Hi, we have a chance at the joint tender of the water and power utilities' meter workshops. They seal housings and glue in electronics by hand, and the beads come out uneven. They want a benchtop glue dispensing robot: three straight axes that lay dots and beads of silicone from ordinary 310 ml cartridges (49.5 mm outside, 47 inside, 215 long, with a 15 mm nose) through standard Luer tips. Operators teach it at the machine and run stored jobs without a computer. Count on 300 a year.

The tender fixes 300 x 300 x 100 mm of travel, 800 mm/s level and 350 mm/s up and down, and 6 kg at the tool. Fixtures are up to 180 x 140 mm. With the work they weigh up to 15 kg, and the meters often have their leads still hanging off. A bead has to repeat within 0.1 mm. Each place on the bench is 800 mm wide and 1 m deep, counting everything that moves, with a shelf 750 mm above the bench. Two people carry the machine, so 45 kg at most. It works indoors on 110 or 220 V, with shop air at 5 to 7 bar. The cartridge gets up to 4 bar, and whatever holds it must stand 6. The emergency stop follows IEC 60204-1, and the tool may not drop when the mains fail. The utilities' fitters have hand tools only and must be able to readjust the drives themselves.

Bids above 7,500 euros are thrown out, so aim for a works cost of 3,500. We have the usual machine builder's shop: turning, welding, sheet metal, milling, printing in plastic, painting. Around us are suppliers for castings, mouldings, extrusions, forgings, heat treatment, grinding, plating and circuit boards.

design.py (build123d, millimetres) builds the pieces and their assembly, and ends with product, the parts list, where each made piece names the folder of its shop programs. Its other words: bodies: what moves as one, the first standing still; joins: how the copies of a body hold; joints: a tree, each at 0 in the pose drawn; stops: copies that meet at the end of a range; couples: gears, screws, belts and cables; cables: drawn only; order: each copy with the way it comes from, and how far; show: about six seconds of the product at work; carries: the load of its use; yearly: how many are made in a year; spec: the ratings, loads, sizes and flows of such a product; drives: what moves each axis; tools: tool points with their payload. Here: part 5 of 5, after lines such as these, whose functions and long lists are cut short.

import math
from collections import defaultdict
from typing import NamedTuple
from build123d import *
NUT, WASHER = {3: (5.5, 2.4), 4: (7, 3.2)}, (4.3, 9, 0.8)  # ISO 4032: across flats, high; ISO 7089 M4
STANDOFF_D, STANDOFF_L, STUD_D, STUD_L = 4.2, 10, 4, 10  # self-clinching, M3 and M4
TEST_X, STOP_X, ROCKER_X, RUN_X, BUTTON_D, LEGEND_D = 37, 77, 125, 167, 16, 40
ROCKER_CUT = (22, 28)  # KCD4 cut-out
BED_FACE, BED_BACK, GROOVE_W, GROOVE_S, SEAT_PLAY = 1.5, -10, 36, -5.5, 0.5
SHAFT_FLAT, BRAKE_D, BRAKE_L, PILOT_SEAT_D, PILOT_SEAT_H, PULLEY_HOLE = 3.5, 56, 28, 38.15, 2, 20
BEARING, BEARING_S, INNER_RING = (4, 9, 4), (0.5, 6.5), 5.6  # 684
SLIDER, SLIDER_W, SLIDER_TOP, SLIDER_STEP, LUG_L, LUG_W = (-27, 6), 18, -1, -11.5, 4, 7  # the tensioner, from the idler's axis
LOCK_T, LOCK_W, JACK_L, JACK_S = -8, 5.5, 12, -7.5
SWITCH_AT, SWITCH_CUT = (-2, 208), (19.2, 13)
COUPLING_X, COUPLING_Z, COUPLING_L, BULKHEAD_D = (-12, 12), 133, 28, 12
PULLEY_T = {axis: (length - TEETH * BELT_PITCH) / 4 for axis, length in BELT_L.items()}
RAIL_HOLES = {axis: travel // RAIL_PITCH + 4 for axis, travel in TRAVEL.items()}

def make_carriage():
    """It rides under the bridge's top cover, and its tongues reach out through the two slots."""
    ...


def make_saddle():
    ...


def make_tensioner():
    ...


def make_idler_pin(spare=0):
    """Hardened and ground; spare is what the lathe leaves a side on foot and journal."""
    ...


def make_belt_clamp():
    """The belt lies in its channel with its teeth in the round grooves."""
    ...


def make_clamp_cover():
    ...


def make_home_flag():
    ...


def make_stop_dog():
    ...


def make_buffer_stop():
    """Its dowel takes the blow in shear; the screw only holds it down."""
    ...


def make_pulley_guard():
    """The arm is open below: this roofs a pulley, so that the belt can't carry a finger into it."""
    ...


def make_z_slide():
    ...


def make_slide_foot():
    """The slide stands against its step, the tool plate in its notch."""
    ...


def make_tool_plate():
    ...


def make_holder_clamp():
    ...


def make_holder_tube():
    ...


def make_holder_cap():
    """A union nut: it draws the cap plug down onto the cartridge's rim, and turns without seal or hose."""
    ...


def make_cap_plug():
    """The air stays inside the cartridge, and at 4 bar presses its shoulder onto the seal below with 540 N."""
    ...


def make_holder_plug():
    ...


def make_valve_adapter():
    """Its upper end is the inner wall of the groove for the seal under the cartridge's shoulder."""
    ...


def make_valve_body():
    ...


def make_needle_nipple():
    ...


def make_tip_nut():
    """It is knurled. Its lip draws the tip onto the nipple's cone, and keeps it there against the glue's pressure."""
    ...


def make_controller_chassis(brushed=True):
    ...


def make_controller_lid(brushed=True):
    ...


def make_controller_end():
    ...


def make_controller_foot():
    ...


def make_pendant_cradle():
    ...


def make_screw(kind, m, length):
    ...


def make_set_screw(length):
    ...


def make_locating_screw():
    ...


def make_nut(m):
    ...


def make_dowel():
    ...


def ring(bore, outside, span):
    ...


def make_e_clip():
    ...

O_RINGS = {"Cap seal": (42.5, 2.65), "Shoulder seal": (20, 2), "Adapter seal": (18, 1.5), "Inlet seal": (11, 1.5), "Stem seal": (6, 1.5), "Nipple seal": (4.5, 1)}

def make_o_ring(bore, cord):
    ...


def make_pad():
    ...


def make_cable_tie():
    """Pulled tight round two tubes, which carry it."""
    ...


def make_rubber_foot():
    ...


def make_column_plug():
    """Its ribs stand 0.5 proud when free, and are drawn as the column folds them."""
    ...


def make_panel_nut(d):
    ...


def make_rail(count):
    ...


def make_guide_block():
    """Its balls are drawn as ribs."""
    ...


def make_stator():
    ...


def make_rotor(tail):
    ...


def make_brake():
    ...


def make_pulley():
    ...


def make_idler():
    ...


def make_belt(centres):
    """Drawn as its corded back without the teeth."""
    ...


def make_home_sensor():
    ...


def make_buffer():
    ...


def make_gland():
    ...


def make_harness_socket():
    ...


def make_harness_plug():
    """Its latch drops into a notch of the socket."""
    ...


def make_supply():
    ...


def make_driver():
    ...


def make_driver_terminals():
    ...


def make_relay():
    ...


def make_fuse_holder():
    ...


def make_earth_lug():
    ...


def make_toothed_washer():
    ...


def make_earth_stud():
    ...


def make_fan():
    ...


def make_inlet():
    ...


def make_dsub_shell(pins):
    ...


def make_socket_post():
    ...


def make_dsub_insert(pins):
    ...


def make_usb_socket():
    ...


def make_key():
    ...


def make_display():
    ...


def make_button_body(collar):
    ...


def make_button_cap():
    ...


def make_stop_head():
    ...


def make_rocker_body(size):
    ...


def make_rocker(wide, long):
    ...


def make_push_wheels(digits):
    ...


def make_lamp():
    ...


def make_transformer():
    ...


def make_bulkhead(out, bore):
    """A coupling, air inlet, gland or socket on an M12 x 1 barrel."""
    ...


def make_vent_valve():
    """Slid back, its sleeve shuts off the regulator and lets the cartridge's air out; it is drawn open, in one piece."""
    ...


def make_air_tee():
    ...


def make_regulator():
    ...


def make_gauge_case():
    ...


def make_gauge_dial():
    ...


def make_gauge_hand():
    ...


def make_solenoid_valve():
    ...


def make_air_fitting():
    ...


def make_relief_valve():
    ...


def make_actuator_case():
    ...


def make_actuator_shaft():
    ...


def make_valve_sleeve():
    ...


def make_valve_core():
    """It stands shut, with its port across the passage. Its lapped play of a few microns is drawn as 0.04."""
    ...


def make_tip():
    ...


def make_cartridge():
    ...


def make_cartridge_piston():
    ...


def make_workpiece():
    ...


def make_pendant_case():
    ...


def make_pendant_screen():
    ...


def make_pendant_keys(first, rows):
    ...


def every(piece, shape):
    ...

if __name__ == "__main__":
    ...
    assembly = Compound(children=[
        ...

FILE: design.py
        *every("Pendant cradle", make_pendant_cradle()),  # Pendant cradle
        *every("Carriage", make_carriage()),  # Carriage
        *every("Saddle", make_saddle()),  # Saddle
        *every("Belt clamp", make_belt_clamp()),  # Belt clamp
        *every("Z slide", make_z_slide()),  # Z slide
        *every("Slide foot", make_slide_foot()),  # Slide foot
        *every("Tool plate", make_tool_plate()),  # Tool plate
        *every("Tensioner", make_tensioner()),  # Tensioner
        *every("Stop dog", make_stop_dog()),  # Stop dog
        *every("Buffer stop", make_buffer_stop()),  # Buffer stop
        *every("Idler pin", make_idler_pin()),  # Idler pin
        *every("Clamp cover", make_clamp_cover()),  # Clamp cover
        *every("Pulley guard", make_pulley_guard()),  # Pulley guard
        *every("Home flag", make_home_flag()),  # Home flag
        *every("Holder clamp", make_holder_clamp()),  # Holder clamp
        *every("Holder tube", make_holder_tube()),  # Holder tube
        *every("Holder cap", make_holder_cap()),  # Holder cap
        *every("Cap plug", make_cap_plug()),  # Cap plug
        *every("Holder plug", make_holder_plug()),  # Holder plug
        *every("Valve adapter", make_valve_adapter()),  # Valve adapter
        *every("Valve body", make_valve_body()),  # Valve body
        *every("Needle nipple", make_needle_nipple()),  # Needle nipple
        *every("Tip nut", make_tip_nut()),  # Tip nut
        *every("Controller chassis", make_controller_chassis()),  # Controller chassis
        *every("Controller lid", make_controller_lid()),  # Controller lid
        *every("Controller end", make_controller_end()),  # Controller end
        *every("Controller foot", make_controller_foot()),  # Controller foot
        *every("Button screw M3x6", make_screw("Button", 3, 6)),  # Button screw M3x6
        *every("Button screw M4x20", make_screw("Button", 4, 20)),  # Button screw M4x20
        *every("Button screw M3x8", make_screw("Button", 3, 8)),  # Button screw M3x8
        *every("Button screw M4x10", make_screw("Button", 4, 10)),  # Button screw M4x10
        *every("Button screw M4x12", make_screw("Button", 4, 12)),  # Button screw M4x12
        *every("Button screw M4x8", make_screw("Button", 4, 8)),  # Button screw M4x8
        *every("Button screw M4x6", make_screw("Button", 4, 6)),  # Button screw M4x6

        *every("Button screw M3x5", make_screw("Button", 3, 5)),  # Button screw M3x5
        *every("Cap screw M4x20", make_screw("Cap", 4, 20)),  # Cap screw M4x20
        *every("Button screw M6x12", make_screw("Button", 6, 12)),  # Button screw M6x12
        *every("Cap screw M5x16", make_screw("Cap", 5, 16)),  # Cap screw M5x16
        *every("Button screw M2.5x8", make_screw("Button", 2.5, 8)),  # Button screw M2.5x8
        *every("Cap screw M3x10", make_screw("Cap", 3, 10)),  # Cap screw M3x10
        *every("Cap screw M3x8", make_screw("Cap", 3, 8)),  # Cap screw M3x8
        *every("Cap screw M4x12", make_screw("Cap", 4, 12)),  # Cap screw M4x12
        *every("Cap screw M6x25", make_screw("Cap", 6, 25)),  # Cap screw M6x25
        *every("Button screw M2.5x5", make_screw("Button", 2.5, 5)),  # Button screw M2.5x5
        *every("Button screw M2.5x6", make_screw("Button", 2.5, 6)),  # Button screw M2.5x6
        *every("Cap screw M5x12", make_screw("Cap", 5, 12)),  # Cap screw M5x12
        *every("Button screw M2.5x10", make_screw("Button", 2.5, 10)),  # Button screw M2.5x10
        *every("Button screw M4x16", make_screw("Button", 4, 16)),  # Button screw M4x16
        *every("Cap screw M3x20", make_screw("Cap", 3, 20)),  # Cap screw M3x20
        *every("Button screw M4x5", make_screw("Button", 4, 5)),  # Button screw M4x5
        *every("Cap screw M4x16", make_screw("Cap", 4, 16)),  # Cap screw M4x16
        *every("Button screw M3x25", make_screw("Button", 3, 25)),  # Button screw M3x25
        *every("Panel nut M12", make_panel_nut(12)),  # Panel nut M12
        *every("Panel nut M16", make_panel_nut(16)),  # Panel nut M16
        *every("Panel nut M20", make_panel_nut(20)),  # Panel nut M20
        *every("Panel nut M30", make_panel_nut(30)),  # Panel nut M30
        *every("Panel nut M36", make_panel_nut(36)),  # Panel nut M36
        *every("Set screw", make_set_screw(4)),  # Set screw
        *every("Jack screw", make_set_screw(JACK_L)),  # Jack screw
        *every("Locating screw", make_locating_screw()),  # Locating screw
        *every("Guard spacer", ring(2.7, 5, (GROOVE_S, SLIDER_TOP))),  # Guard spacer
        *every("Dowel", make_dowel()),  # Dowel
        *every("Standoff", ring(3, STANDOFF_D, (0, STANDOFF_L))),  # Standoff
        *every("Earth stud", make_earth_stud()),  # Earth stud
        *every("Black earth stud", make_earth_stud()),  # Black earth stud
        *every("Nut M3", make_nut(3)),  # Nut M3
        *every("Nut M4", make_nut(4)),  # Nut M4
        *every("Washer", ring(*WASHER[:2], (0, WASHER[2]))),  # Washer
        *every("Sealing washer", ring(*WASHER[:2], (0, WASHER[2]))),  # Sealing washer
        *every("Toothed washer", make_toothed_washer()),  # Toothed washer
        *every("E-clip", make_e_clip()),  # E-clip
        *every("Bearing inner ring", ring(BEARING[0], INNER_RING, (0, BEARING[2]))),  # Bearing inner ring
        *every("Bearing outer ring", ring(INNER_RING + 0.1, BEARING[1], (0, BEARING[2]))),  # Bearing outer ring
        *every("Cap seal", make_o_ring(*O_RINGS["Cap seal"])),  # Cap seal
        *every("Shoulder seal", make_o_ring(*O_RINGS["Shoulder seal"])),  # Shoulder seal
        *every("Adapter seal", make_o_ring(*O_RINGS["Adapter seal"])),  # Adapter seal
        *every("Inlet seal", make_o_ring(*O_RINGS["Inlet seal"])),  # Inlet seal
        *every("Stem seal", make_o_ring(*O_RINGS["Stem seal"])),  # Stem seal
        *every("Nipple seal", make_o_ring(*O_RINGS["Nipple seal"])),  # Nipple seal
        *every("Controller pad", make_pad()),  # Controller pad
        *every("Rubber foot", make_rubber_foot()),  # Rubber foot
        *every("Column plug", make_column_plug()),  # Column plug
        *every("Long rail", make_rail(RAIL_HOLES["X"])),  # Long rail
        *every("Z rail", make_rail(RAIL_HOLES["Z"])),  # Z rail
        *every("Guide block", make_guide_block()),  # Guide block
        *every("Stator", make_stator()),  # Stator
        *every("Rotor", make_rotor(0)),  # Rotor
        *every("Braked stator", make_stator()),  # Braked stator
        *every("Braked rotor", make_rotor(BRAKE_L - 1)),  # Braked rotor
        *every("Brake", make_brake()),  # Brake
        *every("Pulley", make_pulley()),  # Pulley
        *every("Idler", make_idler()),  # Idler
        *every("Long belt", make_belt(2 * PULLEY_T["X"])),  # Long belt
        *every("Z belt", make_belt(2 * PULLEY_T["Z"])),  # Z belt
        *every("Home sensor", make_home_sensor()),  # Home sensor
        *every("Buffer", make_buffer()),  # Buffer
        *every("Conduit gland", make_gland()),  # Conduit gland
        *every("Harness socket", make_harness_socket()),  # Harness socket
        *every("Harness plug", make_harness_plug()),  # Harness plug
        *every("Cable tie", make_cable_tie()),  # Cable tie
        *every("Power supply", make_supply()),  # Power supply
        *every("Stepper driver", make_driver()),  # Stepper driver
        *every("Driver terminals", make_driver_terminals()),  # Driver terminals
        *every("Stop relay", make_relay()),  # Stop relay
        *every("Earth lug", make_earth_lug()),  # Earth lug
        *every("Fan", make_fan()),  # Fan
        *every("Fuse holder", make_fuse_holder()),  # Fuse holder
        *every("Socket post", make_socket_post()),  # Socket post
        *every("Mains inlet", make_inlet()),  # Mains inlet
        *every("Pendant socket shell", make_dsub_shell(9)),  # Pendant socket shell
        *every("Pendant socket insert", make_dsub_insert(9)),  # Pendant socket insert
        *every("Signal socket shell", make_dsub_shell(15)),  # Signal socket shell
        *every("Signal socket insert", make_dsub_insert(15)),  # Signal socket insert
        *every("USB socket", make_usb_socket()),  # USB socket
        *every("Cord gland", make_bulkhead(14, 4.2)),  # Cord gland
        *every("Function key", make_key()),  # Function key
        *every("Jog key", make_key()),  # Jog key
        *every("Display", make_display()),  # Display
        *every("Button body", make_button_body(5)),  # Button body
        *every("Button cap", make_button_cap()),  # Button cap
        *every("Stop body", make_button_body(11)),  # Stop body
        *every("Stop head", make_stop_head()),  # Stop head
        *every("Stop legend ring", ring(BUTTON_D + 0.2, LEGEND_D, (0, 1))),  # Stop legend ring
        *every("Power switch body", make_rocker_body(ROCKER_CUT)),  # Power switch body
        *every("Power switch rocker", make_rocker(17, 22)),  # Power switch rocker
        *every("Controller switch body", make_rocker_body(SWITCH_CUT)),  # Controller switch body
        *every("Controller switch rocker", make_rocker(10, 17)),  # Controller switch rocker
        *every("Shot timer wheels", make_push_wheels(4)),  # Shot timer wheels
        *every("Pause timer wheels", make_push_wheels(2)),  # Pause timer wheels
        *every("Output lamp", make_lamp()),  # Output lamp
        *every("Transformer", make_transformer()),  # Transformer
        *every("Trigger socket", make_bulkhead(12, 4.2)),  # Trigger socket
        *every("Air coupling", make_bulkhead(COUPLING_L, 4.2)),  # Air coupling
        *every("Air bulkhead", make_bulkhead(14, 4.2)),  # Air bulkhead
        *every("Vent valve", make_vent_valve()),  # Vent valve
        *every("Air tee", make_air_tee()),  # Air tee
        *every("Regulator", make_regulator()),  # Regulator
        *every("Gauge case", make_gauge_case()),  # Gauge case
        *every("Gauge dial", make_gauge_dial()),  # Gauge dial
        *every("Gauge hand", make_gauge_hand()),  # Gauge hand
        *every("Solenoid valve", make_solenoid_valve()),  # Solenoid valve
        *every("Air fitting", make_air_fitting()),  # Air fitting
        *every("Relief valve", make_relief_valve()),  # Relief valve
        *every("Actuator case", make_actuator_case()),  # Actuator case
        *every("Actuator shaft", make_actuator_shaft()),  # Actuator shaft
        *every("Valve sleeve", make_valve_sleeve()),  # Valve sleeve
        *every("Valve core", make_valve_core()),  # Valve core
        *every("Tip", make_tip()),  # Tip
        *every("Cartridge", make_cartridge()),  # Cartridge
        *every("Cartridge piston", make_cartridge_piston()),  # Cartridge piston
        *every("Pendant case", make_pendant_case()),  # Pendant case
        *every("Pendant screen", make_pendant_screen()),  # Pendant screen
        *every("Pendant number keys", make_pendant_keys(0, 4)),  # Pendant number keys
        *every("Pendant jog keys", make_pendant_keys(4, 3)),  # Pendant jog keys
        *every("Workpiece", make_workpiece()),  # Workpiece
    ])
